**Six-axis robot arm for arc welding**

**Who needs it and why**
- Builders of welding cells add their own torch, fixtures and guarding to a bought arm.
- They weld long frames from one floor position, and lose hours when torch cables catch on fixtures.
- Middle-priced; 600 a year.

**Performance**
- Payload 6 kg; reach 2,012 mm from waist axis to wrist centre.
- Returns to a taught point within ±0.1 mm.

| Axis | Range | Speed | Load moment |
|---|---|---|---|
| Waist | ±165° | 159°/s | |
| Shoulder | 0 to 175° | 159°/s | |
| Elbow | −80 to +150° | 169°/s | |
| Forearm roll | ±190° | 280°/s | 24 N·m |
| Wrist bend | −110 to +130° | 240°/s | 24 N·m |
| Flange twist | ±210° | 520°/s | 14 N·m |

**What it must fit**
- Floor plates: four 18 mm holes on a 335 mm square; two 12 mm H7 dowel holes, diagonally opposite, 260 and 340 mm apart.
- Torch mounts: eight M4 screws on a 56 mm circle; spigot 62 h6, 6 mm high; 4 mm H7 pin hole on the same circle, midway between two screws.
- A torch cable package 38 mm thick, which may not hang outside the forearm or wrist.
- Fixtures: the last half metre before the wrist is at most 230 mm wide, measured along the bend axis.
- A separate control cabinet with 200 V servo supply.
- Total mass at most 330 kg.

**Services on the arm**
- Welding current to the waist: 300 A at 60 % duty.
- Two 8 mm gas hoses and 16 spare signal wires to the elbow.
- Places for a wire reel at the waist and a wire feeder at the elbow.

**Environment and safety**
- Spatter, dust and 45 °C air. Body IP54, wrist IP67.
- Waist, shoulder and elbow have end stops that hold a runaway at full speed, load and reach.

The designer's answer:

**What the joints must carry**

1. **Load cases.** The payload weighs 59 N, so 24 N·m puts it 408 mm from the bend axis. I budget 50, 42, 16 and 3 kg for lower arm, elbow, forearm and wrist. Level and stretched, the shoulder holds 9.81 × (50 × 0.40 + 42 × 0.95 + 16 × 1.55 + 3 × 1.9 + 6 × 2.3) ≈ 1,020 N·m, and the elbow about 260. The waist lifts nothing, but turns about 160 kg·m².

**Reaching two metres with the torch line inside**

2. **Links.** The shoulder stands 140 mm ahead of the waist axis, the lower arm is 865 mm long, and the forearm 980 mm, set 232 mm off the elbow axis: 140 + 865 + √(980² + 232²) = 2,012 mm. The offset lets the torch line run straight through the forearm's roll axis, past the elbow drive.
3. **Elbow drive at the elbow.** A parallel rod would keep that motor at the shoulder, but a parallelogram cannot pass its dead points, and the elbow needs 230°. The drive's 17.8 kg cost the shoulder 17.8 × 9.81 × 0.865 = 151 N·m.
4. **Wrist motors in the forearm.** With all three motors at the elbow, two more tubes would surround the 62 mm drive tube. Two 1.3 kg motors in the forearm load the elbow by only 1.3 × 9.81 × (0.69 + 0.77) = 19 N·m. The price is a cable bundle across the roll axis.
5. **Two beams.** The wrist hangs between them, in a gap of 134 mm, or 130 at the pivot. Each beam holds one belt, and the underside stays open for the torch line. Over its covers the forearm is 202 mm wide.

**Six drives**

| Axis | Motor and gearing | Continuous N·m | Needed N·m | °/s at 3,000 rpm |
|---|---|---|---|---|
| Waist | 3 kW, cycloidal 111:1 | 850 | inertia only | 162 |
| Shoulder | 3.8 kW, cycloidal 111:1 | 1,070 | 1,020 | 162 |
| Elbow | 1.5 kW, cycloidal 105:1 | 400 | 260 | 171 |
| Roll | 400 W, belt 39:50, strain wave 50:1 | 55 | 24 plus imbalance | 281 |
| Bend | 200 W, belt 18:27, strain wave 50:1 | 33 | 25.5 | 240 |
| Twist | 200 W, belt 18:50, bevels 15:30, spurs 13:78 | 17 | 14 | 540 |

The shoulder's figure is 12.1 × 111 × 0.8; the bend axis is capped by its reducer.

6. **Main joints.** The cycloidal reducers' own angular-contact bearings carry the links. Twelve M12 screws hold the lower arm. At 40 kN each and friction 0.1 they grip 0.1 × 40,000 × (9 × 0.069 + 3 × 0.050) = 3,080 N·m, against a 2,690 N·m peak.
7. **Roll axis.** A cast aluminium tube, 62 mm outside and 52 inside, takes the torque forward; 165 N·m peak gives 7 MPa. A 120 × 150 × 16 crossed-roller bearing takes the bending. A shim chosen at assembly keeps axial force off the reducer.
8. **Twist axis.** Its last pinion sits beside the hollow spindle and drives a wheel on it. An eccentric cartridge sets the spur play to 0.02 mm, and shims set the bevels to 0.03. At the flange that is 0.02/39 + 0.03/15/6 = 0.85 mrad, or 3 arc minutes.
9. **Torch face.** M4 threads cut into the 62 mm spigot would leave 31 − 28 − 2 = 1 mm of steel outside them. The holes are therefore plain, 4.3 mm, through the spigot, with the thread 6 to 14 mm under the face.

**Cables that roll instead of twist**

10. **Waist.** A hollow reducer would need a bore over 30.4 + 19 = 49 mm for harness and welding lead, and an offset motor. I keep a solid reducer on a pedestal with its motor on the axis. The cables roll in two loops in a ring-shaped trough round it.
11. **Welding lead.** 300 A at 60 % duty equals 300 × √0.6 = 232 A without pause, shared by three 25 mm² leads.
12. **Roll axis.** The 12.3 mm wrist bundle lies in a bow in the 18 mm space between drive tube and acetal liner.

**Stopping a runaway**

13. Polyurethane buffers stand about 1 to 2° beyond the ranges. At the elbow they meet steel collars sunk 40 mm into the aluminium, so that the screws carry no shear.

**Making 600 a year**

- **Base, turret, lower arm:** sand-cast ductile iron, about 2.4 times as stiff as aluminium in the same shape. They sit low or near the shoulder.
- **Elbow, sleeve, forearm, and the covers of elbow and forearm:** sand-cast aluminium A356, because their mass loads the shoulder. Sand patterns suit this volume and the cored rooms. They ask for draft and 2.5 mm of stock on most machined faces.
- **Wrist housing:** investment-cast aluminium, then milled.
- **Spindle, flange, trunnion, cartridge:** turned C45 steel, with ground seats.
- **Pulleys:** turned aluminium; the four of the wrist belts each have a loose steel rim.
- **Plates, ties, rims:** laser-cut sheet. **Gaskets:** die-cut NBR.
- **Bought:** motors with brakes and absolute encoders, reducers, gears, belts, bearings, seals, buffers, sockets.

**Assembly and service**

1. Bolt both large reducers into the turret, set it on the base, and screw the pedestal joint from below.
2. Fit the two motors, then the lower arm.
3. Build the elbow with its drives on the bench and bolt it on. Add roll bearing, shim, sleeve and forearm.
4. Set both wrist meshes on the bench, then mount the wrist between the beams.
5. Slide each wrist belt onto its motor pulley, tension it by the slotted motor plate, then screw on the loose rim.
6. Pull in and tie the harnesses; close the covers.
7. Grease, run in, and zero at the gauge slots and pin holes.

The encoder battery has its own door. The waist reducer is greased through a duct at the edge of the foot. Three threaded seats in the turret take M12 eyebolts for lifting.

**Check against the brief**

- **Reach:** met, 2,012 mm.
- **Payload and wrist moments:** the wrist moments are covered by the drive ratings above; the life of the wrist's gears and bearings is to be tested. The payload is not yet shown at the shoulder, which has only 5 % in hand at full stretch, on estimated masses: the links must be weighed, the motor's rating in 45 °C air obtained, and its temperature tested.
- **Ranges:** met by the joints, though roll, bend and twist have no hard stops, so the controller must keep them within range; cable life is to be tested. The main waist loop is estimated to flex on a radius of 41 mm, only 7.5 times its thickest cable, where 10 times is usual. Harnesses are wear parts, but this stays open: the cable maker must vouch for that radius, or the trough must become taller.
- **Speeds:** met on all six axes at 3,000 rpm, though bend has nothing in hand. Twist loses 240/12 = 20°/s when the bend axis runs at full speed against it, which leaves 540 − 20 = 520. Its large pulley has 50 teeth for that reason: 52 would give 519°/s, a miss by 1°/s even with the bend axis at rest.
- **±0.1 mm:** to be tested. Twist play alone moves a tip 100 mm off its axis by 0.08 mm.
- **Mass:** met as drawn, 291 of 330 kg. The larger stops, and a larger shoulder drive or a taller trough if needed, must fit in the 39 kg left.
- **Floor plate:** met, with four 18 mm holes on a 335 mm square and two reamed 12 mm holes 260 and 340 mm apart.
- **Torch mount:** met in pattern, but its screws must reach 11 to 13.5 mm past the face, 6 mm more than with threads from the face. Whether their torches can take such screws must be asked of the cell builders.
- **Torch package:** at 38 mm it passes, with 44 mm at the narrowest bore. Whether it stays inside the open forearm at full wrist bend, and how long it lasts there, is to be tested.
- **Forearm width:** met, 202 mm of 230.
- **200 V supply:** met, all six motors are 200 V types.
- **Services:** current, hoses and 16 wires are provided; heating of the lead is to be tested.
- **Reel and feeder:** threaded seats are provided, but the feeder's load is missed at full stretch. A 5 kg feeder adds 57 N·m, more than the shoulder's margin. That makes 1,077 N·m against 1,070, on estimated masses and without the heavier elbow stop asked for below. Unless the weighed links, with that stop, bring the sum under 1,070, the shoulder takes a larger motor and reducer.
- **Spatter, IP54, IP67 and 45 °C:** to be tested.
- **End stops:** missed at waist, shoulder and elbow. A waist runaway brings about 600 J and crushes its small buffer; reducer and stop must then be inspected. A shoulder buffer takes an estimated 175 of about 500 J before it goes solid. The elbow's is sized for 88 J, which is a runaway with the payload close to the flange. With the full 24 N·m on the wrist it is over 100 J, more than the buffer is sized for, and the motor, pushing with up to 1,020 N·m while the buffer gives 11 mm at a radius of 113, adds 1,020 × 11/113 = 99 J. All three axes need larger buffers or hydraulic dampers that take the whole runaway, the motor's push included, on lugs and abutments of matching strength; their size, and the room for them beside the ranges, have to be worked out. They add mass, and are to be tested at full speed, load and reach. The model below has neither these stops nor a larger shoulder drive yet, and must not be released before the stops are in it.
- **Price:** not costed; whether it is middle-priced has to be worked out before release.

The first castings of turret, lower arm, elbow and forearm should be sectioned, as their thick places are hard to feed.

design.py (build123d, millimetres) builds the pieces and their assembly, and ends with product, the parts list, where each made piece names the folder of its shop programs. Part 1 of 5:

FILE: design.py
"""Six-axis hollow-wrist welding robot: 2,012 mm reach, 6 kg payload."""
import functools
import math
from bisect import bisect
from collections import namedtuple
from itertools import accumulate

from build123d import *


def polar(r, degrees, centre=(0, 0)):
    return centre[0] + r * math.cos(math.radians(degrees)), centre[1] + r * math.sin(math.radians(degrees))


def circle_of(count, d, start=0, centre=(0, 0)):
    return [polar(d / 2, start + k * 360 / count, centre) for k in range(count)]


def four(width, height, centre=(0, 0)):
    return [(centre[0] + i * width / 2, centre[1] + j * height / 2) for i, j in ((-1, -1), (1, -1), (1, 1), (-1, 1))]


def belt_centres(length, small, large):
    """Centre distance of a stock belt on two pulleys."""
    b = length - BELT_PITCH * (small + large) / 2
    return (b + math.sqrt(b * b - 2 * (BELT_PITCH * (large - small) / math.pi) ** 2)) / 4


# ---- Axes. In a link's own frame X runs along the link, Y across it and Z along its hinge, toward the near side.
SHOULDER = (140, 580)
ARM_LENGTH, ELBOW_OFFSET, FOREARM_LENGTH, FLANGE_DISTANCE = 865, 232, 980, 105
ARM_ANGLE, FOREARM_ANGLE, WRIST_ANGLE = 101.5, 17, -82
ARM_TOP, ELBOW_PIVOT, WRIST_PIVOT = (ARM_LENGTH, 0), (0, -ELBOW_OFFSET), (FOREARM_LENGTH, 0)

# ---- Shop standards
STOCK, LEAD_IN, PILOT_PLAY, PRESS, JOURNAL_PRESS, SLIDE = 2.5, 0.5, 0.04, 0.02, 0.012, 0.015  # journals k6; the seat of a floating ring H7
RING_CHAMFER, MOTOR_RING, MOTOR_GROOVE = 1.4, 2, (115.4, 1.5)  # O-rings: chamfer for each mm of cord; cord, diameter and depth under a motor
GASKET, GASKET_GAP = 1, 0.8
EDGE_BREAK = 0.5  # on the cut edges that a hand meets, where the piece is too large to be tumbled
RING_RAMP, RING_RAMP_ANGLE = 1.5, 30  # lead-in of a bore that a radial O-ring enters
ZERO_SLOT, ZERO_PIN = 8, 6  # a gauge in two slots, or a pin in two holes, sets an axis to its mark
PITCH = {3: 0.5, 4: 0.7, 5: 0.8, 6: 1, 8: 1.25, 10: 1.5, 12: 1.75, 14: 2}
CLEARANCE = {3: 3.4, 4: 4.5, 5: 5.5, 6: 6.6, 8: 9, 10: 11, 12: 13.5, 14: 15.5}  # ISO 273, medium
HEAD = {3: (5.5, 2.5), 4: (7, 3), 5: (8.5, 4), 6: (10, 5), 8: (13, 6), 10: (16, 8), 12: (18, 10), 14: (21, 12)}  # ISO 4762: head, key
DRILL_POINT = 140

# ---- Bought drives
Cycloid = namedtuple("Cycloid", "output body flange front seat length circle count screw bolt cranks crank_circle")
RV110 = Cycloid(182, 208, 244, 15, 40, 62, 226, 12, 10, 12, 3, 88)
RV40 = Cycloid(144, 160, 190, 13, 33, 54, 175, 16, 8, 14, 2, 72)
OUTPUT_BOLTS = {RV110: [polar(r, group + a) for group in (0, 120, 240) for r, a in ((69, -16), (69, 0), (69, 16), (50, 0))],
                RV40: [polar(48, group + a) for group in (90, 270) for a in (-38, 0, 38)]}
RV110_MOTOR, RV40_MOTOR, OUTPUT_RECESS = 100, 106, 3  # output face to motor face
Servo = namedtuple("Servo", "frame length shaft stub key pilot circle screw flange cap")
J1_SERVO = Servo(130, 236, 22, 55, 6, 110, 145, 8, 14, 40)
J2_SERVO, J3_SERVO = J1_SERVO._replace(length=262), J1_SERVO._replace(length=192)
J4_SERVO = Servo(60, 132, 14, 30, 5, 50, 70, 4, 6, 22)
WRIST_SERVO = J4_SERVO._replace(length=104, shaft=11, key=4)
Wave = namedtuple("Wave", "output body flange seat length circle count screw bolt bore")
WAVE40 = Wave(96, 126, 148, 42, 54, 138, 12, 5, 5, 56)
FLEXIBLE_BEARING, CUP_END = (71, 98, 14.5), 43  # size 40: the cam keeps a 7.5 wall round the bore
WAVE20 = Wave(72, 76, 94, 31, 36, 86, 12, 3, 4, 0)
WAVE_BOLTS = {WAVE40: circle_of(8, 80), WAVE20: [polar(31, side * a) for side in (1, -1) for a in (54, 90, 126, 162)]}
BELT_PITCH, BELT_WIDTH, PITCH_LINE, GROOVE_DEPTH, GROOVE_WIDTH = 5, 9, 0.57, 2.2, 3.3  # HTD 5M
J4_TEETH, J5_TEETH, J6_TEETH = (39, 50), (18, 27), (18, 50)
J4_BELT, J5_BELT, J6_BELT = 500, 860, 750
PULLEY_FACE, PULLEY_RIM, RIM_SHEET, WRIST_SHAFT, WRIST_KEY = 10.5, 1.5, 1, 10, 3
MODULE, PINION_TEETH, SPINDLE_TEETH, PROFILE_SHIFT, BEVEL_TEETH = 1, 13, 78, 0.3, (15, 30)
TOOTH_THINNING, SPUR_PLAY, BEVEL_PLAY = 0.03, 0.02, 0.03  # of each spur gear as ground; left in each mesh once eccentric and shims are set

# ---- Base
FOOT = [(-227, -192.5, 8), (193, -192.5, 8), (193, 192.5, 8), (-227, 192.5, 8)]
FOOT_TOP, BASE_TOP, BARREL_R, PEDESTAL_R, TROUGH_FLOOR, TROUGH_BED = 25, 185, 189, 119, 16, 18
ANCHORS, ANCHOR_SEAT, DOWELS, EARTH, EARTH_SEAT = four(335, 335), 34, [(130, 170), (-130, -170)], (-206, -173), 29
BOND_FACE, BOND_BAR, BONDS, TOOTHED_WASHER, RING_LUG = -287, (30, 46), [(y, 38) for y in (-97, -81, -65)], 0.6, 1  # protective earth
V_RING_R, V_RING_SEAT, V_RING_FACE = 180, 179, 187
J1_OUTPUT, PEDESTAL_SEAT, PLUG_RECESS = 130, 107, 112
DUCT_X, DUCT_TOP, DUCT_LEVEL, DUCT_SLANT = 28, 62, 9, 20  # grease way from the edge of the foot to the J1 reducer
DUCT_FLAT, DUCT_SINK = 16, 4  # its drill starts on a sunk flat that lies square to it
DUCT = Pos(DUCT_X, DUCT_TOP, J1_OUTPUT) * Rot(DUCT_SLANT, 0, 0) * Pos(0, 0, -DUCT_SINK)
BOX_FACE, BOX_BOTTOM, BOX_TOP = -310, 12, 170
BOX_MID = (BOX_BOTTOM + BOX_TOP) / 2
BOX_HALF = [(-128, 112, 8), (-213, 112, 18), (-232, 160, 12), (BOX_FACE - 20, 160, 12)]
BOX_PLAN = BOX_HALF + [(x, -y, r) for x, y, r in reversed(BOX_HALF)]
PANEL, PANEL_SIZE, MOUTH_SIZE = 4, (314, 156), (286, 128)
PANEL_FACE = BOX_FACE - GASKET_GAP - PANEL
DOOR_SEAT, DOOR_SIZE, DOORWAY = PANEL_FACE - GASKET_GAP, (84, 74), (64, 54)
PANEL_SCREWS = four(300, 120, (0, BOX_MID)) + four(184, 142, (0, BOX_MID)) + circle_of(2, 142, 90, (0, BOX_MID))
SOCKETS, WELD_TERMINAL, GAS_INLETS, DOOR = [(61, BOX_MID), (122, BOX_MID)], (-78, 112), [(-122, 72), (-122, 104)], (-12, 110)
SOCKET_SCREWS, DOOR_SCREWS, BATTERY_SCREWS = [p for s in SOCKETS for p in four(32, 103, s)], four(72, 62, DOOR), circle_of(2, 42, 90, DOOR)
BOARD_AT, BOARD_SIZE, BOARD_PITCH, BOX_FLOOR, STANDOFF = (-16, 58), (56, 110), (46, 100), 21, 10
BOARD_THICKNESS, ENCODER_HEADERS, SIGNAL_HEADER, BATTERY_HEADER = 1.6, [(16, 13 * k - 32.5) for k in range(6)], (-18, -10.5), (-15, 26)  # pin 1 of each
ENCODER_NETS = ["+5V", "GND", "VBAT", "GND", "SD{}_P", "SD{}_N", "SCREEN"]
SIGNAL_NETS = ["+5V_IN", *(f"SD{k}_P" for k in range(1, 7)), "SCREEN", "GND", *(f"SD{k}_N" for k in range(1, 7))]
STOP_SPAN, STOP_HALF, STOP_TOP, WAIST_BUFFER, WAIST_BUFFER_AT = (-254, -192), 14, 202, (20, 15, 6, 10), (-203, 192)  # buffer: diameter, height, thread and length of its stud
LOOP_R, TIE_ANGLES, LARGE_TIE, TIE_BAR = 158, (215, 145), 54, 3  # the loops of J1 roll along the trough's outer wall: the welding lead's, then the main harness's
TIE_SPAN, TIE_SCREW_RADII = (126, 171), (131.5, 141.5)
TIE_SCREWS = [polar(r, a) for a in TIE_ANGLES for r in TIE_SCREW_RADII]
TROUGH_WALL, TAPE, TAPE_GLUE, TAPE_FOOT, TAPE_ARC = [(180, TROUGH_FLOOR), (175, 195)], 0.25, 0.05, 50, 260
BASE_TIE, TURRET_TIE, DRAINS = 21, 184, circle_of(4, 298)
SCREENED_CABLES = {"1x2.5": 4.7, "3x0.75": 5.5, "6x0.34": 5.5, "6x0.25": 5.1, "6x0.14": 4.6, "14x0.14": 6.6}  # outside diameters
MAIN_BUNDLE, WELD_BUNDLE, WRIST_BUNDLE = 30.4, 19, 12.3  # across their covers

# ---- Turret
TURRET_BOTTOM, TUB_FLOOR, TUB_START, TUB_TOP, LID_SEAT, TUB_R, TUB_AT, TUB_WALL = 188, 200, 205, 331, 333, 191, (-12, 0), 10
J1_SEAT, J1_MOTOR = J1_OUTPUT + RV110.seat, J1_OUTPUT + RV110_MOTOR
J2_OUTPUT = 168  # from the robot's middle plane
J2_SEAT, J2_MOTOR = J2_OUTPUT - RV110.seat, J2_OUTPUT - RV110_MOTOR
DRUM_R, UPRIGHT_FACE, UPRIGHT_WALL, MOTOR_PAD, PAD_HEIGHT, PARTITION = 124, 124, 13, 132, 6, (-80, -72)
UPRIGHT = [(202, -72, 174, 110, 110, 110), (275, -60, 183, 110, 105, 108), (350, -41, 200, 95, 85, 105),  # height, rear, front, far side, two front radii
           (425, -22, 226, 50, 55, 90), (500, -6, 250, -15, 28, 55), (570, 22, 261, -76, 16, 16)]
SIDE_PLATE, SIDE_FACE, LID = [(-121, 226, 22), (103, 226, 22), (103, 262, 20), (68, 330, 20), (-121, 330, 6)], 240, 2
SIDE_SCREWS = [(-114, 323), (33, 324), (-82, 232), (-4, 232), (76, 232)]
WELD_OUTLET, BLIND_PLUG, TURRET_GROMMET = (-85, 300), (-44, 298), (112, 284)
LID_EDGE, LID_SCREWS = -70, [polar(183, a, TUB_AT) for a in (114, 138, 163, 197, 222, 246)] + [(-77, -55), (-77, 55)]
SIDE_WALL, CONDUIT_HOLE, PARTITION_HOLE = 11, 36, 28
CONDUIT_PORT = Plane.XZ.location * Pos(85.5, 296, 208) * Rot(0, 0, 27.2) * Rot(0, 90, 0)
HOLDER_SIZE, HOLDER_PITCH, HOLDER_AXIS, CONDUIT = (12, 53, 57), 36, 35, 24.3  # the conduit is a smooth polyurethane sleeve, proof against spatter, that fits the bundle closely
GREASE_CIRCLE, TURRET_DRAINS, TURRET_BOND = 164, [(x, TUB_FLOOR + 4) for x in (-30, 56)], (-99, 0, 300)
EYEBOLT_SEATS = [(-12, 167, 335), (-48, -160, 335), (SHOULDER[0], -86, SHOULDER[1] + DRUM_R + 8)]  # for three ISO 3266 M12 eyebolts
RISER_PADS = [polar(118, a) for a in (-3, 78)]  # in the motor well: risers feed the ring of the J1 seat through them
J2_STOP_R, J2_LUG_FACE, J2_BUFFER, J2_BUFFER_AT, J2_ABUTMENT = 139, 156, (30, 40, 8, 10), 143, 128
J2_BUFFER_SEATS = [Rot(0, 0, a) * Pos(J2_STOP_R, -side * J2_BUFFER[1], J2_BUFFER_AT) * Rot(-90 * side, 0, 0) for a, side in ((28, 1), (-35, -1))]
J2_ZERO = polar(J2_STOP_R, 90, SHOULDER)
J2_LUGS = [[(-12, 455, 5), (70, 468, 3), (35, 531, 3), (-10, 510, 5)], [(206, 410, 6), (220, 410, 6), (259, 490.3, 3), (230, 512.2, 3), (212, 486, 3)]]
NIPPLE, REEL_PADS = (-97, SHOULDER[1]), [(x, z) for x in (-52, 28) for z in (240, 300)]

# ---- Lower arm: rows of place, front and rear edge, depth below and above the parting, fullness
J3_OUTPUT, ARM_PARTING, ARM_CRANK = 100, 182, 4.5
ARM_ROWS = [(-124, -124, 124, -14, 26, (5, 5)), (55, -116, 120, -10, 31, (5, 5)), (120, -90, 116, -7, 45, (4, 5)), (180, -70, 115, -19, 65, (3.3, 5)),
            (250, -54, 115, -27, 81, (2.9, 4)), (330, -42, 114, -32, 86, (2.8, 4)), (440, -33, 111, -34, 84, (2.8, 4)), (540, -32, 107, -33, 82, (2.8, 4)),
            (640, -42, 102, -28, 74, (3, 4)), (720, -57, 99, -21, 57, (3.5, 5)), (795, -79, 98, -17, 39, (4.5, 5)), (972, -97, 98, -12, 31, (5, 5))]
ARM_ROOM = [(90, -80, 96, 10, 24, (3, 3), 16), (150, -62, 101, 0, 41, (3, 4), 12), (200, -50, 103, -11, 58, (3, 4), 6), (250, -42, 103, -16, 69, (2.8, 4), 3),
            (330, -30, 102, -21, 74, (2.7, 4), 2), (440, -21, 99, -23, 72, (2.7, 4), 2), (540, -20, 95, -22, 70, (2.7, 4), 2), (640, -30, 90, -17, 62, (2.8, 4), 3),
            (720, -43, 86, -10, 44, (3, 4), 5), (800, -58, 80, -4, 24, (3, 4), 8)]
LOWER_DISH, UPPER_DISH = (112, 196, (202, 14), 48, 180), (88, 128, (712, 26), 50, 122)  # radius, floor; centre, radius and floor of the window's end
HUB_PLATE, ARM_TIES, ARM_PADS = 22, [(211, 24, 188), (698, 22, 142)], [(289, 36, 249), (602, 32, 220)]
# J3 stop: a blade on the arm carries a buffer on each flank, which meets a steel collar sunk into the elbow. 88 J squeeze a buffer by 11 and end at about 20 kN
J3_STOP_R, COLLAR_ANGLES, COLLAR_D = 113, (57, -32), 20
COLLAR_SOCKET, COLLAR_HEIGHT, COLLAR_SCREW_SEAT = 40, 30, 18  # from the elbow's face
BLADE_ANGLE, BLADE_SPAN, BLADE_THICKNESS, BLADE_TIP, BLADE_ROOT = 137.5, (99.5, 128.5), 16, 69, 100
BLADE, J3_BUFFER, J3_BUFFER_AT = Pos(*ARM_TOP) * Rot(0, 0, BLADE_ANGLE), (30, 20, 8, 7.5), (112, 84)
J3_BUFFER_SEATS = [BLADE * Pos(J3_BUFFER_AT[0], side * BLADE_THICKNESS / 2, J3_BUFFER_AT[1]) * Rot(-90 * side, 0, 0) for side in (1, -1)]
J3_COLLARS = [polar(J3_STOP_R, a, ELBOW_PIVOT) for a in COLLAR_ANGLES]
J3_ZERO_R, ARM_BOND = 121, (233, -6, 188)  # the pin goes in from the far side, through an ear of the elbow into the blade
ARM_ZERO, ELBOW_ZERO = polar(J3_ZERO_R, BLADE_ANGLE, ARM_TOP), polar(J3_ZERO_R, BLADE_ANGLE + 90, ELBOW_PIVOT)
ARM_PORTS = {RV110: (-77, -3), RV40: (ARM_LENGTH, -20)}

# ---- Elbow, about the J4 axis
J3_SEAT, J3_MOTOR = J3_OUTPUT - RV40.seat, J3_OUTPUT - RV40_MOTOR
ELBOW_R, ELBOW_BACK, ELBOW_REAR, EAR_FACE, ELBOW_FRONT, EAR_R = 86, 110, 158, 168, 302, 52
NECK = [(20, -262, 10), (80, -294, 20), (296, -78, 14), (296, -20, 14), (170, -20, 14), (170, -72, 14), (88, -136, 40), (20, -150, 14)]
FAR_NECK = [(136, -238, 14), (296, -78, 14), (296, -20, 14), (170, -20, 14), (170, -72, 14), (76, -146, 14)]
HOOD = [(128, -90, 6), (189, -151, 6), (232, -106, 60), (301, -66, 45), (301, 80, 32), (168, 80, 30), (168, -50, 50)]
HOOD_DOME = [(104, -128, 28), (151, -175, 28), (227, -99, 70), (291, -60, 35), (291, 70, 28), (178, 70, 28), (178, -54, 60)]
HOOD_SEAT, HOOD_TOP, HOOD_FLANGE, HOOD_WALL, HOOD_BLEND = 100, 164, 6, 4, 24
HOOD_SCREWS = [(209, 75), (255, 75), (296, 22), (296, -32), (233, -100), (173, 27), (171.5, -42)]
ELBOW_HOLDER, GAS_OUTLETS, GAS_PAD = (163, -116), [(42, 128), (9, 128)], (176, 188)
HOLDER_SCREWS = circle_of(2, HOLDER_PITCH, 135, ELBOW_HOLDER)
J4_CENTRES = belt_centres(J4_BELT, *J4_TEETH)
J4_MOTOR_AT, J4_BELT_AT, J4_BEARING = (0, -J4_CENTRES), 130, (120, 150, 16)
J4_BEARING_AT, HUB_BORE, HUB_SCREW_SEAT, NIP = 284, 104, 324, 0.3  # NIP: the gap that lets screws clamp a bearing ring
RETAINER_FACE, RETAINER_SEAT, RETAINER_SCREWS, HUB_SCREWS = 311, 306.5, circle_of(12, 161, 15), circle_of(12, 112, 15)
REAR_SCREWS = [polar(80.5, a) for a in (-15, 25, 68, 112, 155, 195)] + [polar(44, a, J4_MOTOR_AT) for a in (230, 310)]
SEAL_RING, SEAL_RING_SCREWS = (57, 82), circle_of(6, 72, 15)
MOTOR_PLATE, PLATE_SLOTS, SLOT_TRAVEL = (100, 60, 5), (84, 36), 4
CHAMBER_R, FEED_RIBS = 76, [((180, 0), (18, 40)), ((198, 69), (24, 20))]  # risers feed the seats of J4 reducer and cable bracket through these ribs
EAR_PADDING = [(-50, -63, 8), (-14, -125, 8), (14, -125, 8), (50, -63, 8)]  # extra stock that feeds the J4 motor's pad and is milled off
FEEDER_SEATS, FEEDER_TOP = four(64, 44, (230, 0)), 96
ELBOW_GROMMET, SPARE_SOCKET, FAR_PAD, BRACKET_SEAT, BRACKET_SCREWS = (231, -52), (263, -52), (-72, -80), 84, [(244, 63), (262, 63)]
BRACKET_LEG, BRACKET_TIE, BRACKET_SLANT = 52, (226, 60), 28  # the wrist's bundle leaves its tie on a slant and lies in a bow round the drive tube
LINER_BORE, LINER_SPAN, HUB_REAR, LINER_SCREW_SEAT, LINER_SCREWS = 98, (273, 420), 280, 276.5, circle_of(4, 114)

# ---- Sleeve, drive tube and forearm
SLEEVE_R, SLEEVE_REAR, SLEEVE_WALL, SLEEVE_FRONT, SLEEVE_FLAT = 85, 312, 491, 505, 69
SLEEVE_FACET, FACET_ANGLES, CLIP_SEATS = 80, (59, 121, 239, 301), [(321, 45, 69), (321, 65, 49)]
HATCH_AT, HATCH_SIZE, HATCH_WINDOW = (412, 0), (138, 94), (112, 46)
HATCH_SCREWS = four(76, 64, HATCH_AT)
J4_OUTPUT, TUBE_OUTSIDE, TUBE_BORE, ROOT_BOLTS, ROOT_WALL = ELBOW_REAR + WAVE40.seat, 62, 52, circle_of(8, 82, 22.5), 520
CABLE_WAY, ROOT_DOWEL, ROOT_SHIM = (64, 0), (-66, 0), 1
BEAM = [(517, -18, 32), (585, -18, 60), (672, 28, 190), (1039, -78, 59), (1039, 6, 12), (1002, 62, 12), (745, 132, 400), (530, 135, 42)]
BEAM_FACE, BEAM_CROWN, FORK_GAP, BEAM_WALL, TUNNEL_R, PLATE_SEAT = 82, 5, 67, 6, 50, 58
FORK_FACE, TIP_PAD = 65, 6
PLATE_RIB = [(520, 24, 3), (560, 40, 20), (665, 40, 6), (665, 66, 3), (524, 66, 3)]  # the root feeds the seat of the J5 motor plate through it
COVER_SKIN = [(-0.2, -STOCK), (0.2, 2.5), (1, 7.5), (2.8, 12.2), (6.2, 15.8), (10.8, 17.6), (15.8, 18.2)]  # inset, height
COVER_ROOM = [(3.7, -3), (4, 1.3), (4.6, 5.5), (5.9, 9.5), (8.5, 12.6), (12.3, 14.1), (16.5, 14.6)]
COVER_SPOTS = [(535, 102), (641, 131), (775, 117), (871, 92), (964, 66), (1031, -11), (931, -45), (829, -14), (704, 15), (595, -12), (523, 23)]
COVER_SEAT, COVER_COUNTERBORE = 10, 8.5
J5_MOTOR_AT, J6_MOTOR_AT = polar(belt_centres(J5_BELT, *J5_TEETH), 166.4, WRIST_PIVOT), polar(belt_centres(J6_BELT, *J6_TEETH), 162.3, WRIST_PIVOT)
J5_OUTPUT, WRIST_BELT_AT, SUPPORT_BEARING, SUPPORT_SEAL, SUPPORT_AT, SUPPORT_TOP = 42, 82.75, (60, 75, 7), (60, 72, 4), 71, 78
SEAL_SEAT, SEAL_LIP, PULLEY_AT, PULLEY_RECESS = 66.5, 69, 82, 2  # a driver reaches the J5 output screws inside the lip
J5_SEAT = J5_OUTPUT + WAVE20.seat

# ---- Wrist, about the J6 axis
WRIST_HALF, HEAD_REAR, CAP_SPIGOT, HEAD_FACE, CAP_FACE = 64, 54, 88.2, 92, 99
CAP_QUARTER = [(64, 22, 10), (60, 30, 10), (60, 60, 12), (30, 60, 10), (22, 64, 10)]
CAP = [(*p, r) for turn in range(4) for x, y, r in CAP_QUARTER for p in [((x, y), (-y, x), (-x, -y), (y, -x))[turn]]]
CAP_SCREWS, SPINDLE_BEARING, SPINDLE_SEAT = four(100, 100), (70, 86, 8), 80
GAUGE_HOLES = [(54, 38), (-54, -38)]  # a plate pinned here and in the tool flange sets J6 to its mark
TOOL_SCREWS, TOOL_PIN, TOOL_SPIGOT = circle_of(8, 56), polar(28, 157.5), 62
THREAD_RELIEF = 4.3  # ISO 273, fine: the tool's screws pass plain through the thin-walled spigot, and their threads begin in the full body behind it
SPIGOT_LEAD = (0.15, 0.6)  # width and length of the spigot's lead-in, slim so that it leaves a land outside the holes
FLANGE_SCREWS, FLANGE_SCREW_SEAT, FLANGE_DOWEL = circle_of(8, 54, 157.5)[1:], 101.8, polar(29, 157.5)  # the heads fill their counterbores, so a tool's pin and screws go in together in one position only
# Two set screws on its flat rock the eccentric cartridge until the spur mesh has SPUR_PLAY left, and lock it there; two shims set the bevels.
# The runout of the ground teeth takes 0.008 of that play, and a housing 20 K colder 0.008 more
PINION_AXIS = MODULE * (PINION_TEETH + SPINDLE_TEETH) / 2 - (2 * TOOTH_THINNING - SPUR_PLAY) / 2 / math.tan(math.radians(20))
CARTRIDGE, CARTRIDGE_D, ECCENTRIC, CARTRIDGE_FLAT, GEAR_SHIM, CHEEK_R = (17, 58), 27, 0.5, 11.5, 0.3, 27
ROCKING_SCREWS, BEVEL_PORT, SPUR_PORT = circle_of(2, 9, 90, (35, ECCENTRIC)), (0, PINION_AXIS), (70, 0)
SHAFT_BEARING, PULLEY_BEARING, BEVEL_BEARING_AT, TRUNNION_TOP = (WRIST_SHAFT, 22, 6), (WRIST_SHAFT, 19, 5), 63, 80
GEAR_FACE, PINION_FACE, SHAFT_FLAT, TRUNNION_SCREWS = (63, 76), (62, 77), 4.2, four(20, 34)
GEAR_BORE, GEAR_SCREW_SEAT, (GEAR_DOWEL, *GEAR_SCREWS) = 52, GEAR_FACE[0] + 3.2, circle_of(8, 62)

# ---- Turned sections: radius, place along the axis
SPINDLE_JOURNAL, TRUNNION_JOURNAL = ((size[0] + JOURNAL_PRESS) / 2 for size in (SPINDLE_BEARING, SUPPORT_BEARING))
FLANGE_BACK = SPINDLE_SEAT + SPINDLE_BEARING[2]
SPINDLE_END, SHOULDER_RADIUS, GEAR_PILOT = FLANGE_BACK - NIP, 0.5, (GEAR_BORE + JOURNAL_PRESS) / 2
SPINDLE = [(22, 56.5), (22.5, 56), (24.5, 56), (25, 57), (25, GEAR_FACE[0] - 1), (GEAR_PILOT, GEAR_FACE[0] + 1), (GEAR_PILOT, GEAR_FACE[1]), (37, GEAR_FACE[1]), (37, SPINDLE_SEAT),
           (SPINDLE_JOURNAL, SPINDLE_SEAT), (SPINDLE_JOURNAL, SPINDLE_END - 0.5), (34.5, SPINDLE_END), (24.3, SPINDLE_END), (24, SPINDLE_END - 0.3), (24, 85), (22, 85)]
TOOL_FLANGE = [(22, 85.5), (23.68, 85.5), (23.98, 85.8), (23.98, FLANGE_BACK), (37, FLANGE_BACK), (37, 90.5), (35, 90.5), (35, 98), (34.5, CAP_FACE), (TOOL_SPIGOT / 2, CAP_FACE),
               (TOOL_SPIGOT / 2, FLANGE_DISTANCE - SPIGOT_LEAD[1]), (TOOL_SPIGOT / 2 - SPIGOT_LEAD[0], FLANGE_DISTANCE), (22.5, FLANGE_DISTANCE), (22, 104.5)]
PINION_SHAFT = [(0, 5.2), (4.6, 5.2), (WRIST_SHAFT / 2, 5.6), (WRIST_SHAFT / 2, PINION_FACE[0]), *[(7.8, u) for u in PINION_FACE], (0, PINION_FACE[1])]
BEARING_CARTRIDGE = [(0, CARTRIDGE[0]), (13.2, CARTRIDGE[0]), (CARTRIDGE_D / 2 - 0.01, CARTRIDGE[0] + 0.3), (CARTRIDGE_D / 2 - 0.01, CARTRIDGE[1] - 0.5), (13.2, CARTRIDGE[1]), (0, CARTRIDGE[1])]
TRUNNION = [(11.5, 61), (13.68, 61), (13.98, 61.3), (13.98, WRIST_HALF), (29.3, WRIST_HALF), (TRUNNION_JOURNAL, 65.5), (TRUNNION_JOURNAL, SUPPORT_TOP), (32, SUPPORT_TOP), (32, TRUNNION_TOP - 0.5),
            (31.5, TRUNNION_TOP), (9.8, TRUNNION_TOP), (9.495, TRUNNION_TOP - 0.3), (9.495, 75), (8.3, 75), (8.3, 69), (10.995, 69), (10.995, 61.5)]
COLLAR_R = (COLLAR_D - SLIDE) / 2
BUFFER_COLLAR = [(4.5, -COLLAR_SOCKET), (COLLAR_R - 1, -COLLAR_SOCKET), (COLLAR_R, 1 - COLLAR_SOCKET), (COLLAR_R, COLLAR_HEIGHT - 1), (COLLAR_R - 1, COLLAR_HEIGHT),
                 (6.75, COLLAR_HEIGHT), (6.75, COLLAR_SCREW_SEAT), (4.5, COLLAR_SCREW_SEAT)]
GUIDE_TUBE = [(25, 1), (26, 0), (27, 0), (27.5, 1), (27.5, 88), (31.9, 88), (31.9, 90), (25.5, 90), (25, 89.5)]
DRIVE_TUBE_REAR = [(26, 200), (48, 200), (48, 198.3), (48.3, 198), (51.5, 198), (52, 198.5), (52, 210)]
TUBE_FACE, TUBE_FLANGE_R = SLEEVE_WALL - ROOT_SHIM, LINER_BORE / 2 - 1
DRIVE_TUBE_FRONT = [(TUBE_FLANGE_R, 478), (TUBE_FLANGE_R, TUBE_FACE - 0.5), (TUBE_FLANGE_R - 0.5, TUBE_FACE), (30.98, TUBE_FACE), (30.98, 510), (29.98, 511), (26, 511)]
HUB_JOURNAL, HUB_END, J4_BEARING_END = (J4_BEARING[0] + JOURNAL_PRESS) / 2, J4_BEARING_AT + 10, J4_BEARING_AT + J4_BEARING[2]
BEARING_HUB = [(HUB_BORE / 2, HUB_REAR + 0.5), (HUB_BORE / 2 + 0.5, HUB_REAR), (63, HUB_REAR), (63.5, HUB_REAR + 0.5), (63.5, J4_BEARING_AT), (HUB_JOURNAL, J4_BEARING_AT), (HUB_JOURNAL, HUB_END - 1), (59.5, HUB_END), (HUB_BORE / 2, HUB_END)]
LINER_R, LINER_MOUTH, LINER_LIP = HUB_BORE / 2 - 0.2, 4.5, 2
CABLE_LINER = [(LINER_BORE / 2, LINER_SPAN[0]), (62, LINER_SPAN[0]), (62, HUB_REAR), (LINER_R, HUB_REAR), (LINER_R, LINER_SPAN[1] - 0.4), (LINER_R - 0.4, LINER_SPAN[1]), (LINER_BORE / 2, LINER_SPAN[1])]
BEARING_RETAINER = [(70.5, J4_BEARING_END), (74.45, J4_BEARING_END), (74.95, J4_BEARING_END + 0.5), (74.95, ELBOW_FRONT + NIP), (ELBOW_R, ELBOW_FRONT + NIP), (ELBOW_R, RETAINER_FACE - 0.5),
                    (ELBOW_R - 0.5, RETAINER_FACE), (64, RETAINER_FACE), (64, J4_BEARING_END + 2), (70.5, J4_BEARING_END + 2)]


# ---- Sketches and plain solids
WAYS = {"+X": (1, 0, 0), "-X": (-1, 0, 0), "+Y": (0, 1, 0), "-Y": (0, -1, 0), "+Z": (0, 0, 1), "-Z": (0, 0, -1)}
AXIS = [(0, 0)]


def spot(way, level, point=(0, 0)):
    """A point on the face that looks that way; its two other coordinates stand in the order x, y, z."""
    a, b = point
    return Vector({"X": (level, a, b), "Y": (a, level, b), "Z": (a, b, level)}[way[1]])


def site(way, level, point=(0, 0)):
    return Plane(spot(way, level, point), x_dir=(0, 1, 0) if way[1] == "X" else (1, 0, 0), z_dir=WAYS[way]).location


def sites(way, level, points, frame=Location()):
    return [frame * site(way, level, p) for p in points]


def outline(corners, inset=0):
    """A face inside corners (x, y, radius), listed anticlockwise, with all edges moved in by inset."""
    given = [Vector(x, y) for x, y, _ in corners]
    ways = [(b - a).normalized() for a, b in zip(given, given[1:] + given[:1])]
    turns = [math.atan2(ways[k - 1].cross(w).Z, ways[k - 1].dot(w)) for k, w in enumerate(ways)]
    points = [p + Vector(-w.Y, w.X) * inset + w * inset * math.tan(t / 2) for p, w, t in zip(given, ways, turns)]
    legs = [max(c[2] - math.copysign(1, t) * inset, 3) * abs(math.tan(t / 2)) for c, t in zip(corners, turns)]
    room = [0.98 * (points[k] - points[k - 1]).length / (legs[k] + legs[k - 1]) for k in range(len(legs))]
    legs = [leg * min(1, room[k], room[(k + 1) % len(legs)]) for k, leg in enumerate(legs)]
    edges = []
    for k, p in enumerate(points):
        start = p - ways[k - 1] * legs[k]
        edges += [Edge.make_line(points[k - 1] + ways[k - 1] * legs[k - 1], start), Edge.make_tangent_arc(start, ways[k - 1], p + ways[k] * legs[k])]
    return Face(Wire(edges))


def oblong(width, height, radius, centre=(0, 0)):
    return outline([(x, y, radius) for x, y in four(width, height, centre)])


def disc(radius, centre=(0, 0)):
    return Face(Wire.make_circle(radius, Plane((*centre, 0))))


def slot(length, width, centre, turn=0):
    return Pos(*centre) * Rot(0, 0, turn) * teardrop(((width - length) / 2, 0), width / 2, ((length - width) / 2, 0), width / 2)


def teardrop(a, ra, b, rb):
    """Two circles and their outer tangents."""
    way = math.degrees(math.atan2(b[1] - a[1], b[0] - a[0]))
    half = math.degrees(math.acos((ra - rb) / math.dist(a, b)))
    back, nose = [polar(ra, way + t, a) for t in (half, 180, -half)], [polar(rb, way + t, b) for t in (-half, 0, half)]
    return Face(Wire([Edge.make_three_point_arc(*back), Edge.make_line(back[2], nose[0]), Edge.make_three_point_arc(*nose), Edge.make_line(nose[2], back[0])]))


def prism(face, start, end, draft=0, edge=0, plane=Plane.XY):
    """The face drawn from start to end along the plane's normal, narrowing by the draft, with its far edge rounded."""
    with BuildPart() as solid:
        extrude(face, abs(end - start), dir=(0, 0, 1), taper=draft)
        if edge:
            fillet(solid.edges().group_by(Axis.Z)[-1], edge)
    return plane.location * Pos(0, 0, start) * (solid.part if end > start else solid.part.mirror(Plane.XY)).solid()


def turned(section, way="+Z", centre=(0, 0)):
    """A section (radius, place) revolved about an axis that points that way."""
    with BuildPart() as solid:
        with BuildSketch(Plane.XZ):
            Polygon(*section, align=None)
        revolve(axis=Axis.Z)
    return site(way, 0, centre) * solid.part.solid()


def ring(bore, outside, start, end, way="+Z", centre=(0, 0)):
    return turned([(bore / 2, start), (outside / 2, start), (outside / 2, end), (bore / 2, end)], way, centre)


def rod(d, start, end, way="+Z", centre=(0, 0)):
    return ring(0, d, start, end, way, centre)


def flared_boss(d, root, waist, top, centre):
    """A boss that looks along +Y and widens toward its root."""
    return turned([(0, root), (d / 2 + 0.3 * (waist - root), root), (d / 2, waist), (d / 2, top), (0, top)], "+Y", centre)


def block(x0, x1, y0, y1, z0, z1):
    return Solid.make_box(abs(x1 - x0), abs(y1 - y0), abs(z1 - z0), Plane((min(x0, x1), min(y0, y1), min(z0, z1))))


def cut(*solids):
    add(list(solids), mode=Mode.SUBTRACT)


# ---- Machined features. Each cuts the piece being built and is listed in FEATURES for its programs.
FEATURES = []


def feature(kind, way, level, points, section, frame=None, **sizes):
    places = sites(way, level, points, frame or Location())
    FEATURES.append(dict(kind=kind, way="slanted" if frame else way, level=level, points=list(points), places=places, **sizes))
    cutter = turned(section)
    cut(*[place * cutter for place in places])


def drill_tip(d, angle=DRILL_POINT):
    return d / 2 / math.tan(math.radians(angle / 2))


def drilled(way, level, points, d, depth, above=0, angle=DRILL_POINT, frame=None):
    feature("drill", way, level, points, [(0, above), (d / 2, above), (d / 2, -depth), (0, -depth - drill_tip(d, angle))], frame, d=d, depth=depth, above=above)


def reamed(way, level, points, d, depth, runout=1):
    core, floor = d / 2 - 0.1, depth + runout
    feature("ream", way, level, points, [(0, 0), (d / 2, 0), (d / 2, -depth), (core, -depth), (core, -floor), (0, -floor - drill_tip(2 * core))], d=d, depth=depth, core=2 * core, floor=floor)


def tapped(way, level, points, d, depth, through=False, fine=None, frame=None, spare_turns=2.5):
    pitch = fine or PITCH[d]
    core, depth = round(d - pitch + 0.01, 1) / 2, depth + 2 * pitch * through
    floor = depth + (0.5 if through else spare_turns * pitch)
    feature("tap", way, level, points, [(0, 0), (d / 2, 0), (d / 2, -depth), (core, -depth), (core, -floor), (0, -floor - drill_tip(2 * core))], frame, d=d, depth=depth, core=2 * core, floor=floor, fine=fine)


def grease_port(way, level, points, wall):
    """M10 x 1, for a DIN 906 taper plug."""
    tapped(way, level, points, 10, wall + 1, through=True, fine=1)


def spotfaced(way, level, points, d, above):
    """A flat seat or counterbore whose floor is at level."""
    feature("spotface", way, level, points, [(0, above), (d / 2, above), (d / 2, 0), (0, 0)], d=d, above=above)


def bored(way, level, point, d, depth, cored=0, lead=LEAD_IN, slope=45):
    """An H7 seat with its lead-in, opened from a cored hole or from the solid."""
    mouth = [(d / 2 + lead, 0), (d / 2, -lead / math.tan(math.radians(slope)))] if lead else [(d / 2, 0)]
    feature("bore", way, level, [point], [(0, 0), *mouth, (d / 2, -depth), (0, -depth)], d=d, depth=depth, cored=cored, lead=lead, slope=slope)


def faced_ring(way, level, point, outside, inside=0, above=STOCK + 1, cutter=None):
    feature("ring", way, level, [point], [(inside / 2, 0), (outside / 2, 0), (outside / 2, above), (inside / 2, above)], outside=outside, inside=inside, above=above, cutter=cutter)


def back_faced(way, level, point, d, width=6, cutter=100):
    """A face that looks the other way, cut through its own bore."""
    feature("back", way, level, [point], [(0, 0), (d / 2, 0), (d / 2, -width), (0, -width)], d=d, width=width, cutter=cutter)


def faced_pad(way, level, point, width, height, radius, above=STOCK + 1):
    FEATURES.append(dict(kind="pad", way=way, level=level, points=[point], width=width, height=height, radius=radius, above=above))
    cut(site(way, level, point) * prism(oblong(width, height, radius), 0, above))


def zero_slot(way, level, point, length, above=STOCK + 1):
    faced_pad(way, level, point, length, ZERO_SLOT, 3, above)


def faced(way, level):
    """The outermost face on that side."""
    FEATURES.append(dict(kind="face", way=way, level=level, points=AXIS))
    cut(site(way, level) * block(-1200, 1200, -1200, 1200, 0, 50))


def broken(piece, way, level, points=AXIS):
    """A chamfer round the face at that level that lies nearest to each point."""
    across = Axis((0, 0, 0), WAYS["+" + way[1]])
    flats = piece.faces().filter_by(Plane((0, 0, 0), z_dir=across.direction)).filter_by_position(across, level - 0.01, level + 0.01)
    rims = [flats.sort_by_distance(spot(way, level, p))[0].outer_wire() for p in points]
    FEATURES.append(dict(kind="rim", way=way, level=level, points=list(points), rims=rims))
    chamfer([edge for rim in rims for edge in rim.edges()], EDGE_BREAK)


def countersunk(way, level, points, d):
    """A chamfer on the mouths of holes of this diameter."""
    feature("mouth", way, level, points, [(0, 0), (d / 2 + EDGE_BREAK, 0), (d / 2 - EDGE_BREAK, -2 * EDGE_BREAK), (0, -2 * EDGE_BREAK)], d=d)


# ---- Sculpted bodies
def section(x, y0, y1, z0, z1, fullness, mid, slope):
    """The outline across X at x, widest at height mid; fullness above and below: 2 an ellipse, 6 nearly square."""
    y, half, edges = (y0 + y1) / 2, (y1 - y0) / 2, []
    for high, power in zip((z1 - mid, z0 - mid), fullness):
        lean = min(slope * abs(high), 0.6 * half)
        turns = [k * math.pi / 400 for k in range(401)]
        rise = [abs(math.sin(t)) ** (2 / power) if 0 < k < 400 else 0 for k, t in enumerate(turns)]
        fine = [Vector(x, y + (half - lean * r) * math.copysign(abs(math.cos(t)) ** (2 / power), math.cos(t)), mid + high * r) for t, r in zip(turns, rise)]
        run = [0, *accumulate((b - a).length for a, b in zip(fine, fine[1:]))]
        spots = [(bisect(run, s := run[-1] * k / 12) - 1, s) for k in range(1, 12)]
        points = [fine[0], *(fine[i] + (fine[i + 1] - fine[i]) * ((s - run[i]) / (run[i + 1] - run[i])) for i, s in spots), fine[-1]]
        ways = [Vector(0, -lean, way * high).normalized() * (run[-1] / 12) for way in (1, -1)]
        edges.append(Edge.make_spline(points, ways, parameters=list(range(13)), scale=False))
    return Wire(edges)


def barrel_end(row, depth):
    """Rows that close an end as a barrel about Z."""
    x, y0, y1, z0, z1, fullness, mid = row
    y, rows = (y0 + y1) / 2, []
    for f in (0.12, 0.2, 0.3, 0.4, 0.5, 0.6, 0.7, 0.8, 0.87, 0.93, 0.97, 0.99, 1):
        fz = 1 - (1 - f) ** 4 * 1.3
        rows.append((x + depth * (1 - math.sqrt(1 - f * f)), y + (y0 - y) * f, y + (y1 - y) * f, mid + (z0 - mid) * fz, mid + (z1 - mid) * fz, fullness, mid))
    return rows


def even(rows, count):
    """Rows at even steps, on curves that pass through the given ones without overshoot."""
    flat = [(*r[:5], *r[5], r[6]) for r in rows]
    steps = [math.hypot(b[0] - a[0], max(abs(v - u) for u, v in zip(a[1:5], b[1:5]))) for a, b in zip(flat, flat[1:])]
    rates = [[(v - u) / h for u, v in zip(a, b)] for a, b, h in zip(flat, flat[1:], steps)]
    slopes = [rates[0], *([2 * p * q / (p + q) if p * q > 0 else 0 for p, q in zip(a, b)] for a, b in zip(rates, rates[1:])), rates[-1]]
    out = []
    for i in range(count):
        s, k = i * sum(steps) / (count - 1), 0
        while k < len(steps) - 1 and s > steps[k]:
            s, k = s - steps[k], k + 1
        t, h = s / steps[k], steps[k]
        r = [(1 + 2 * t) * (1 - t) ** 2 * a + t * (1 - t) ** 2 * h * p + t * t * (3 - 2 * t) * b + t * t * (t - 1) * h * q for a, b, p, q in zip(flat[k], flat[k + 1], slopes[k], slopes[k + 1])]
        out.append((*r[:5], (r[5], r[6]), r[7]))
    return out


def sculpted(rows, count, place, ends=None, draft=2):
    rows = [(*r[:6], r[6] if len(r) > 6 else 0) for r in rows]
    if ends:
        rows = barrel_end(rows[0], ends[0]) + rows[1:-1] + barrel_end(rows[-1], -ends[1])[::-1]
    return place * Solid.make_loft([section(*r, math.tan(math.radians(draft))) for r in even(rows, count)])


def crowned(corners, levels):
    """A smooth solid through an outline at several (inset, height)."""
    return Solid.make_loft([Pos(0, 0, z) * outline(corners, inset).outer_wire() for inset, z in levels])


# ---- Base
@functools.cache
def base_skin():
    with BuildPart() as skin:
        add([prism(outline(FOOT), BOX_BOTTOM, FOOT_TOP, 1.5, 3), prism(outline(FOOT), BOX_BOTTOM, -STOCK, 1.5)])
        cut(prism(oblong(126, 420, 3), -STOCK, 2, 20), prism(disc(15.5, DRAINS[2]), -STOCK, 4, 10))
        add(turned([(0, 20), (BARREL_R, 20), (BARREL_R - 2.8, V_RING_SEAT + 1), (V_RING_R + 3, V_RING_SEAT + 2), (V_RING_R + STOCK, BASE_TOP + STOCK), (0, BASE_TOP + STOCK)]))
        add(turned([(0, 21), (204, 21), (196, 25.5), (191, 29), (BARREL_R - 1, 37), (0, 37)]) & prism(outline(FOOT, 3.4), 20, 40, 1))
        add(prism(outline(BOX_PLAN), BOX_BOTTOM, BOX_TOP, 1, 4) & block(BOX_FACE - STOCK, 0, -200, 200, 0, 200))
        chamfer(skin.faces().sort_by(Axis.X)[0].edges(), STOCK + EDGE_BREAK)  # the facing cut runs out in this cast chamfer
        add(prism(oblong(STOP_SPAN[1] - STOP_SPAN[0], 2 * STOP_HALF + 4, 4, (sum(STOP_SPAN) / 2, 0)), BOX_TOP - 2, STOP_TOP + STOCK, 1.2))  # abutment of the waist stop
        add(prism(oblong(84, 48, 14, (-220, 0)), BOX_TOP - 1, BOX_TOP + 7, 40))
        add(prism(disc(14, EARTH), FOOT_TOP - 1, FOOT_TOP + 5, 8))
    return skin.part


def trough_section():
    """Half the room that the loops of J1 roll in; the large round is their bed"""
    top = J1_OUTPUT + OUTPUT_RECESS + STOCK
    with BuildSketch() as room:
        Polygon((PEDESTAL_R - 1, J1_OUTPUT), (PEDESTAL_R, TROUGH_FLOOR), *TROUGH_WALL, (0, TROUGH_WALL[1][1]), (0, top), (PEDESTAL_R - 4, top), align=None)
        for corner, radius in ((PEDESTAL_R, 8), (TROUGH_WALL[0][0], TROUGH_BED)):
            fillet(room.vertices().sort_by_distance((corner, TROUGH_FLOOR))[0], radius)
    return room.face()


def tie_boss(angle):
    return teardrop(polar(TIE_SCREW_RADII[0], angle), 7.5, polar(TIE_SCREW_RADII[1], angle), 6)

@functools.cache
def base_casting():
    with BuildPart() as casting:
        add(base_skin())
        revolve(Plane.XZ * trough_section(), Axis.Z, mode=Mode.SUBTRACT)
        cut(prism(disc(109), -STOCK - 1, PEDESTAL_SEAT - 2, 1.5, 12), prism(disc(34), PEDESTAL_SEAT - 3, PLUG_RECESS, 45))
        cut(prism(outline(BOX_PLAN, 9), BOX_FLOOR, BOX_TOP - 9, 1) & block(BOX_FACE + 12, 0, -200, 200, 0, 200))
        cut(prism(oblong(*MOUTH_SIZE, 10, (0, BOX_MID)), BOX_FACE - 5, BOX_FACE + 14, plane=Plane.YZ))
        add([prism(tie_boss(a), TROUGH_FLOOR - 1, BASE_TIE, 5) for a in TIE_ANGLES])
        add(prism(oblong(84, 130, 20, (-224, 0)), BOX_TOP - 8, BOX_TOP - 17, 40))  # the roof is thicker under the abutment
        add(prism(oblong(19, 48, 4, (BOND_FACE + 7.5, BONDS[1][0])), BOX_FLOOR - 1, BOND_BAR[1], 0, 2))
        add(prism(outline([(97, 2.5, 3), (110, 2.5, 3), (110, 112, 3), (57, 112, 3)]), DUCT_X - 10, DUCT_X + 10, plane=Plane.YZ))
        cut(DUCT * prism(disc(DUCT_FLAT / 2), 0, 18, -DUCT_SLANT - 2))
    return casting.part


def make_base():
    with BuildPart() as base:
        add(base_casting())
        faced("+Z", STOP_TOP)
        broken(base, "+Z", STOP_TOP)
        faced_ring("+Z", BASE_TOP, (0, 0), 2 * V_RING_R + 21, 2 * V_RING_R - 20, cutter=10)
        faced_ring("+Z", V_RING_SEAT, (0, 0), 2 * V_RING_R + 21, 2 * V_RING_R, BASE_TOP - V_RING_SEAT, cutter=10)
        for side in (1, -1):
            faced_pad("+Z", V_RING_SEAT + 2, (WAIST_BUFFER_AT[0], side * (STOP_HALF + 6)), 34, 12, 5, above=STOP_TOP - V_RING_SEAT - 2)
        tapped("+Y", STOP_HALF, [WAIST_BUFFER_AT], WAIST_BUFFER[2], 2 * STOP_HALF, through=True)
        zero_slot("+Z", STOP_TOP - 4, (-220, 0), 24, 4)
        drilled("+Z", STOP_TOP, [(-243, 0)], 5, 8)
        faced_ring("+Z", J1_OUTPUT + OUTPUT_RECESS, (0, 0), 250)
        bored("+Z", J1_OUTPUT + OUTPUT_RECESS, (0, 0), RV110.output, OUTPUT_RECESS)
        drilled("+Z", J1_OUTPUT, OUTPUT_BOLTS[RV110], CLEARANCE[12], 26)
        spotfaced("+Z", EARTH_SEAT, [EARTH], 20, 2)
        spotfaced("+Z", FOOT_TOP - 2, ANCHORS, ANCHOR_SEAT, 3)
        countersunk("+Z", FOOT_TOP, ANCHORS, ANCHOR_SEAT)
        broken(base, "+Z", V_RING_SEAT)
        faced("-Z", 0)
        broken(base, "-Z", 0, ANCHORS[:2])
        drilled("-Z", 0, ANCHORS, 18, FOOT_TOP)
        reamed("-Z", 0, DOWELS, 12, FOOT_TOP + 2)
        for points, d, top in ((ANCHORS, 18, FOOT_TOP - 2), (DOWELS, 12, FOOT_TOP)):
            countersunk("-Z", 0, points, d)
            countersunk("+Z", top, points, d)
        spotfaced("-Z", PEDESTAL_SEAT, OUTPUT_BOLTS[RV110], 22, 3)
        grease_port("+Z", J1_OUTPUT, AXIS, J1_OUTPUT - PLUG_RECESS)
        tapped("-Z", 0, TIE_SCREWS, 5, BASE_TIE, through=True)
        tapped("-Z", 0, [EARTH], 6, FOOT_TOP + 5, through=True)
        drilled("-Z", 0, DRAINS, 14, 6, above=STOCK, angle=118)
        tapped("+Z", TROUGH_FLOOR, DRAINS, 10, TROUGH_FLOOR - 6, through=True, fine=1)
        faced("-X", BOX_FACE)
        tapped("-X", BOX_FACE, PANEL_SCREWS, 5, 10)
        cut(block(BOND_FACE - STOCK, BOND_FACE, BONDS[0][0] - 9, BONDS[-1][0] + 9, *BOND_BAR))  # left bare for the earth lugs
        tapped("-X", BOND_FACE, BONDS, 5, 11)
        drilled("+Z", 0, AXIS, 11, (J1_OUTPUT - DUCT_LEVEL) / math.cos(math.radians(DUCT_SLANT)) - DUCT_SINK, angle=118, frame=DUCT)
        drilled("+Y", FOOT[2][1], [(DUCT_X, DUCT_LEVEL)], 7, 84, angle=118)
        tapped("+Y", FOOT[2][1], [(DUCT_X, DUCT_LEVEL)], 8, 11, fine=1)
    return base.part


def make_wear_tape():
    """A band round the trough's outer wall, the one face that the loops slide on"""
    (r0, z0), (r1, z1) = TROUGH_WALL
    wall = [(r0 + (r1 - r0) * (z - z0) / (z1 - z0) - TAPE_GLUE, z) for z in (TAPE_FOOT, V_RING_SEAT)]
    with BuildPart() as tape:
        with BuildSketch(Plane.XZ.rotated((0, 0, -TAPE_ARC / 2))):
            Polygon(*wall, *[(r - TAPE, z) for r, z in reversed(wall)], align=None)
        revolve(axis=Axis.Z, revolution_arc=TAPE_ARC)
    return tape.part


def plate(face, thickness, holes=(), windows=()):
    """A flat piece with holes (points, diameter) and windows."""
    with BuildPart() as flat:
        with BuildSketch():
            add(face)
            for window in windows:
                add(window, mode=Mode.SUBTRACT)
            for points, d in holes:
                with Locations(*points):
                    Circle(d / 2, mode=Mode.SUBTRACT)
        extrude(amount=thickness)
    return flat.part


def connector_plate_blank():
    return plate(oblong(*PANEL_SIZE, 5, (0, BOX_MID)), PANEL, [(PANEL_SCREWS, CLEARANCE[5]), ([WELD_TERMINAL], 24.4), (GAS_INLETS, 14.4)],
                 [*(oblong(35, 86, 3, s) for s in SOCKETS), oblong(*DOORWAY, 5, DOOR)])  # size 16B cut-outs


def make_connector_plate():
    with BuildPart() as panel:
        add(connector_plate_blank())
        broken(panel, "-Z", 0)
        tapped("-Z", 0, SOCKET_SCREWS + DOOR_SCREWS, 4, PANEL, through=True)
        tapped("-Z", 0, four(*reversed(BOARD_PITCH), BOARD_AT), 3, PANEL, through=True)
    return panel.part


def make_connector_gasket():
    return plate(oblong(*PANEL_SIZE, 5, (0, BOX_MID)), GASKET, [(PANEL_SCREWS, CLEARANCE[5])], [oblong(*MOUTH_SIZE, 10, (0, BOX_MID))])


def make_battery_gasket():
    return plate(oblong(*DOOR_SIZE, 5, DOOR), GASKET, [(DOOR_SCREWS, CLEARANCE[4])], [oblong(*DOORWAY, 5, DOOR)])


def battery_door_blank():
    return plate(oblong(*DOOR_SIZE, 5, DOOR), PANEL, [(DOOR_SCREWS, CLEARANCE[4])])


def make_battery_door():
    with BuildPart() as door:
        add(battery_door_blank())
        tapped("+Z", PANEL, BATTERY_SCREWS, 3, PANEL, through=True)
    return door.part


def make_encoder_board():
    return plate(oblong(*BOARD_SIZE, 3), BOARD_THICKNESS, [(four(*BOARD_PITCH), 3.2)])


def make_tie_bar():
    inner, outer = TIE_SPAN
    return plate(oblong(outer - inner, 20, 4, ((inner + outer) / 2, 0)), TIE_BAR, [([(r, 0) for r in TIE_SCREW_RADII], CLEARANCE[5])], [slot(10, 4, p, 90) for p in circle_of(2, 13, 0, (LOOP_R, 0))])


def make_conduit_bar():
    return plate(oblong(LARGE_TIE + 22, 24, 5), TIE_BAR, [(circle_of(2, LARGE_TIE), CLEARANCE[6])], [slot(10, 4, p, 90) for p in circle_of(2, 24)])


# ---- Turret
def upright(inset=0, rear=None):
    near = -UPRIGHT_FACE
    return Solid.make_loft([Pos(0, 0, z) * outline([(rear or x0, near, 10), (x1, near, ra), (x1, far, rb), (rear or x0, far, 10)], inset).outer_wire() for z, x0, x1, far, ra, rb in UPRIGHT])


def lid_face(inset=0):
    return (disc(TUB_R - 2 - inset, TUB_AT) & Pos(LID_EDGE - inset - 200, 0) * Face.make_rect(400, 500)).face()


@functools.cache
def turret_tub():
    with BuildPart() as tub:
        add(prism(disc(BARREL_R), TUB_START, V_RING_FACE - STOCK, 1.5))
        cut(prism(disc(V_RING_R - 2), V_RING_FACE - STOCK, TURRET_BOTTOM, 15))
        add(prism(disc(DRUM_R + 1), TURRET_BOTTOM + 1, J1_SEAT - STOCK, 2))
        add(turned([(0, J1_SEAT + 2), (DRUM_R - 1, J1_SEAT + 2), (143, TURRET_BOTTOM + 1), (0, TURRET_BOTTOM + 1)])
            & prism(oblong(230, 320, 10, (45, 0)), TURRET_BOTTOM + 2, J1_SEAT, 15))  # blend at the root of the drum
        add(prism(disc(TUB_R + 1.5, TUB_AT), TUB_START, TUB_TOP, 1))
        add(prism(lid_face(), TUB_TOP - 3, LID_SEAT + STOCK))
        add([prism(tie_boss(a), TURRET_BOTTOM + 1, TURRET_TIE, 5) for a in TIE_ANGLES])
    return tub.part


@functools.cache
def turret_casting():
    inside = UPRIGHT_FACE - UPRIGHT_WALL
    with BuildPart() as casting:
        add(turret_tub())
        add(prism(outline(SIDE_PLATE), 100, SIDE_FACE + STOCK, plane=Plane.XZ))
        add(upright() - prism(outline([(-150, 300, 3), (92, 300, 3), (108, 372, 90), (236, 522, 30), (236, 600, 3), (-150, 600, 3)]), inside - 0.5, -200, plane=Plane.XZ))
        cut(upright(UPRIGHT_WALL, PARTITION[1] - UPRIGHT_WALL + 1))
        cut(prism(disc(TUB_R - TUB_WALL, TUB_AT), TUB_TOP - TUB_WALL, TUB_FLOOR) & turned([(0, TUB_FLOOR - 1), (171, TUB_FLOOR - 1), (200, TUB_FLOOR + 28), (200, TUB_TOP), (0, TUB_TOP)]))
        cut(prism(disc(TUB_R - TUB_WALL - 1, TUB_AT), 300, TUB_TOP + 1) & block(PARTITION[1], 100, -70, 200, 0, 400))  # motor well
        cut(prism(outline(SIDE_PLATE, SIDE_WALL), UPRIGHT_FACE, SIDE_FACE + 5, plane=Plane.XZ))
        add((block(*PARTITION, -UPRIGHT_FACE + 1, 200, TUB_FLOOR - 1, TUB_TOP - 2) + block(PARTITION[0], 150, -UPRIGHT_FACE + 1, -inside - 1, TUB_FLOOR - 1, TUB_TOP - 2))
            & (rod(2 * TUB_R - 10, TUB_START + 1, 400, centre=TUB_AT) + rod(364, 0, TUB_START + 2) - block(175, 200, -200, 200, 0, 400)))
        cut(rod(PARTITION_HOLE, PARTITION[0] - 1, PARTITION[1] + 1, "+X", TURRET_GROMMET))
        cut(prism(lid_face(13), 310, 340))
        add(prism(disc(112), TUB_FLOOR - 1, J1_MOTOR - PAD_HEIGHT, 5, 5))
        add([prism(disc(18, p), TUB_FLOOR - 1, J1_MOTOR - PAD_HEIGHT + 1, 3) for p in RISER_PADS])
        add(prism(disc(99), J1_MOTOR - PAD_HEIGHT - 1, J1_MOTOR + 13, 0, 4) & block(-110, PARTITION[1] - 1, -99, 99, 0, 300))
        add(prism(oblong(MOTOR_PAD, MOTOR_PAD, 10), J1_MOTOR - PAD_HEIGHT - 1, J1_MOTOR + STOCK))
        cut(rod(RV110.body - 2 * STOCK, J1_SEAT - 5, J1_SEAT + 26), rod(190, J1_SEAT, J1_SEAT + 38), rod(J1_SERVO.pilot - 2 * STOCK, J1_SEAT, J1_MOTOR + 5))
        add(prism(disc(DRUM_R, SHOULDER), J2_SEAT + STOCK, J2_MOTOR + PAD_HEIGHT, 0, 5, Plane.XZ))
        add(prism(oblong(MOTOR_PAD, MOTOR_PAD, 10, SHOULDER), J2_MOTOR + PAD_HEIGHT + 1, J2_MOTOR - STOCK, plane=Plane.XZ))
        for lug, root in zip(J2_LUGS, (inside + 2, 84)):
            add(prism(outline(lug), root, J2_LUG_FACE, 0, 2, Plane.XZ) - rod(2 * DRUM_R + 4, J2_SEAT - 2, 170, "-Y", SHOULDER))
        cut(*[rod(d, start, J2_SEAT + 5, "-Y", SHOULDER) for d, start in ((RV110.body - 2 * STOCK, J2_SEAT - 26), (196, J2_SEAT - 38), (J2_SERVO.pilot - 2 * STOCK, J2_MOTOR - 5))])
        add(prism(oblong(34, 36, 4, (196, 0)), V_RING_FACE - STOCK, 210, 0, 2))  # waist stop lug
        cut(prism(outline([(-170, -42, 16), (-138, -84, 16), (-112, -68, 6), (-130, 0, 130), (-112, 68, 6), (-138, 84, 16), (-170, 42, 16)]), TURRET_BOTTOM - 2, TUB_FLOOR + 8))  # cable way
        cut(CONDUIT_PORT * rod(CONDUIT_HOLE, -SIDE_WALL - 1, 1))
        add([prism(disc(16, (x, y)), top - 32, top, 0, 2) for x, y, top in EYEBOLT_SEATS])
        add(prism(teardrop(J2_ZERO, 9, polar(DRUM_R - 4, 90, SHOULDER), 12), UPRIGHT_FACE, 106, 0, 2, Plane.XZ))
        add(prism(oblong(34, 20, 8, (TURRET_BOND[0] + 7, TURRET_BOND[1])), TURRET_BOND[2] - 16, TURRET_BOND[2] + 2))
        add([prism(oblong(26, 90, 12, (x, 270)), -178, -194, plane=Plane.XZ) for x, _ in REEL_PADS[::2]])  # seats of the wire reel
    return casting.part
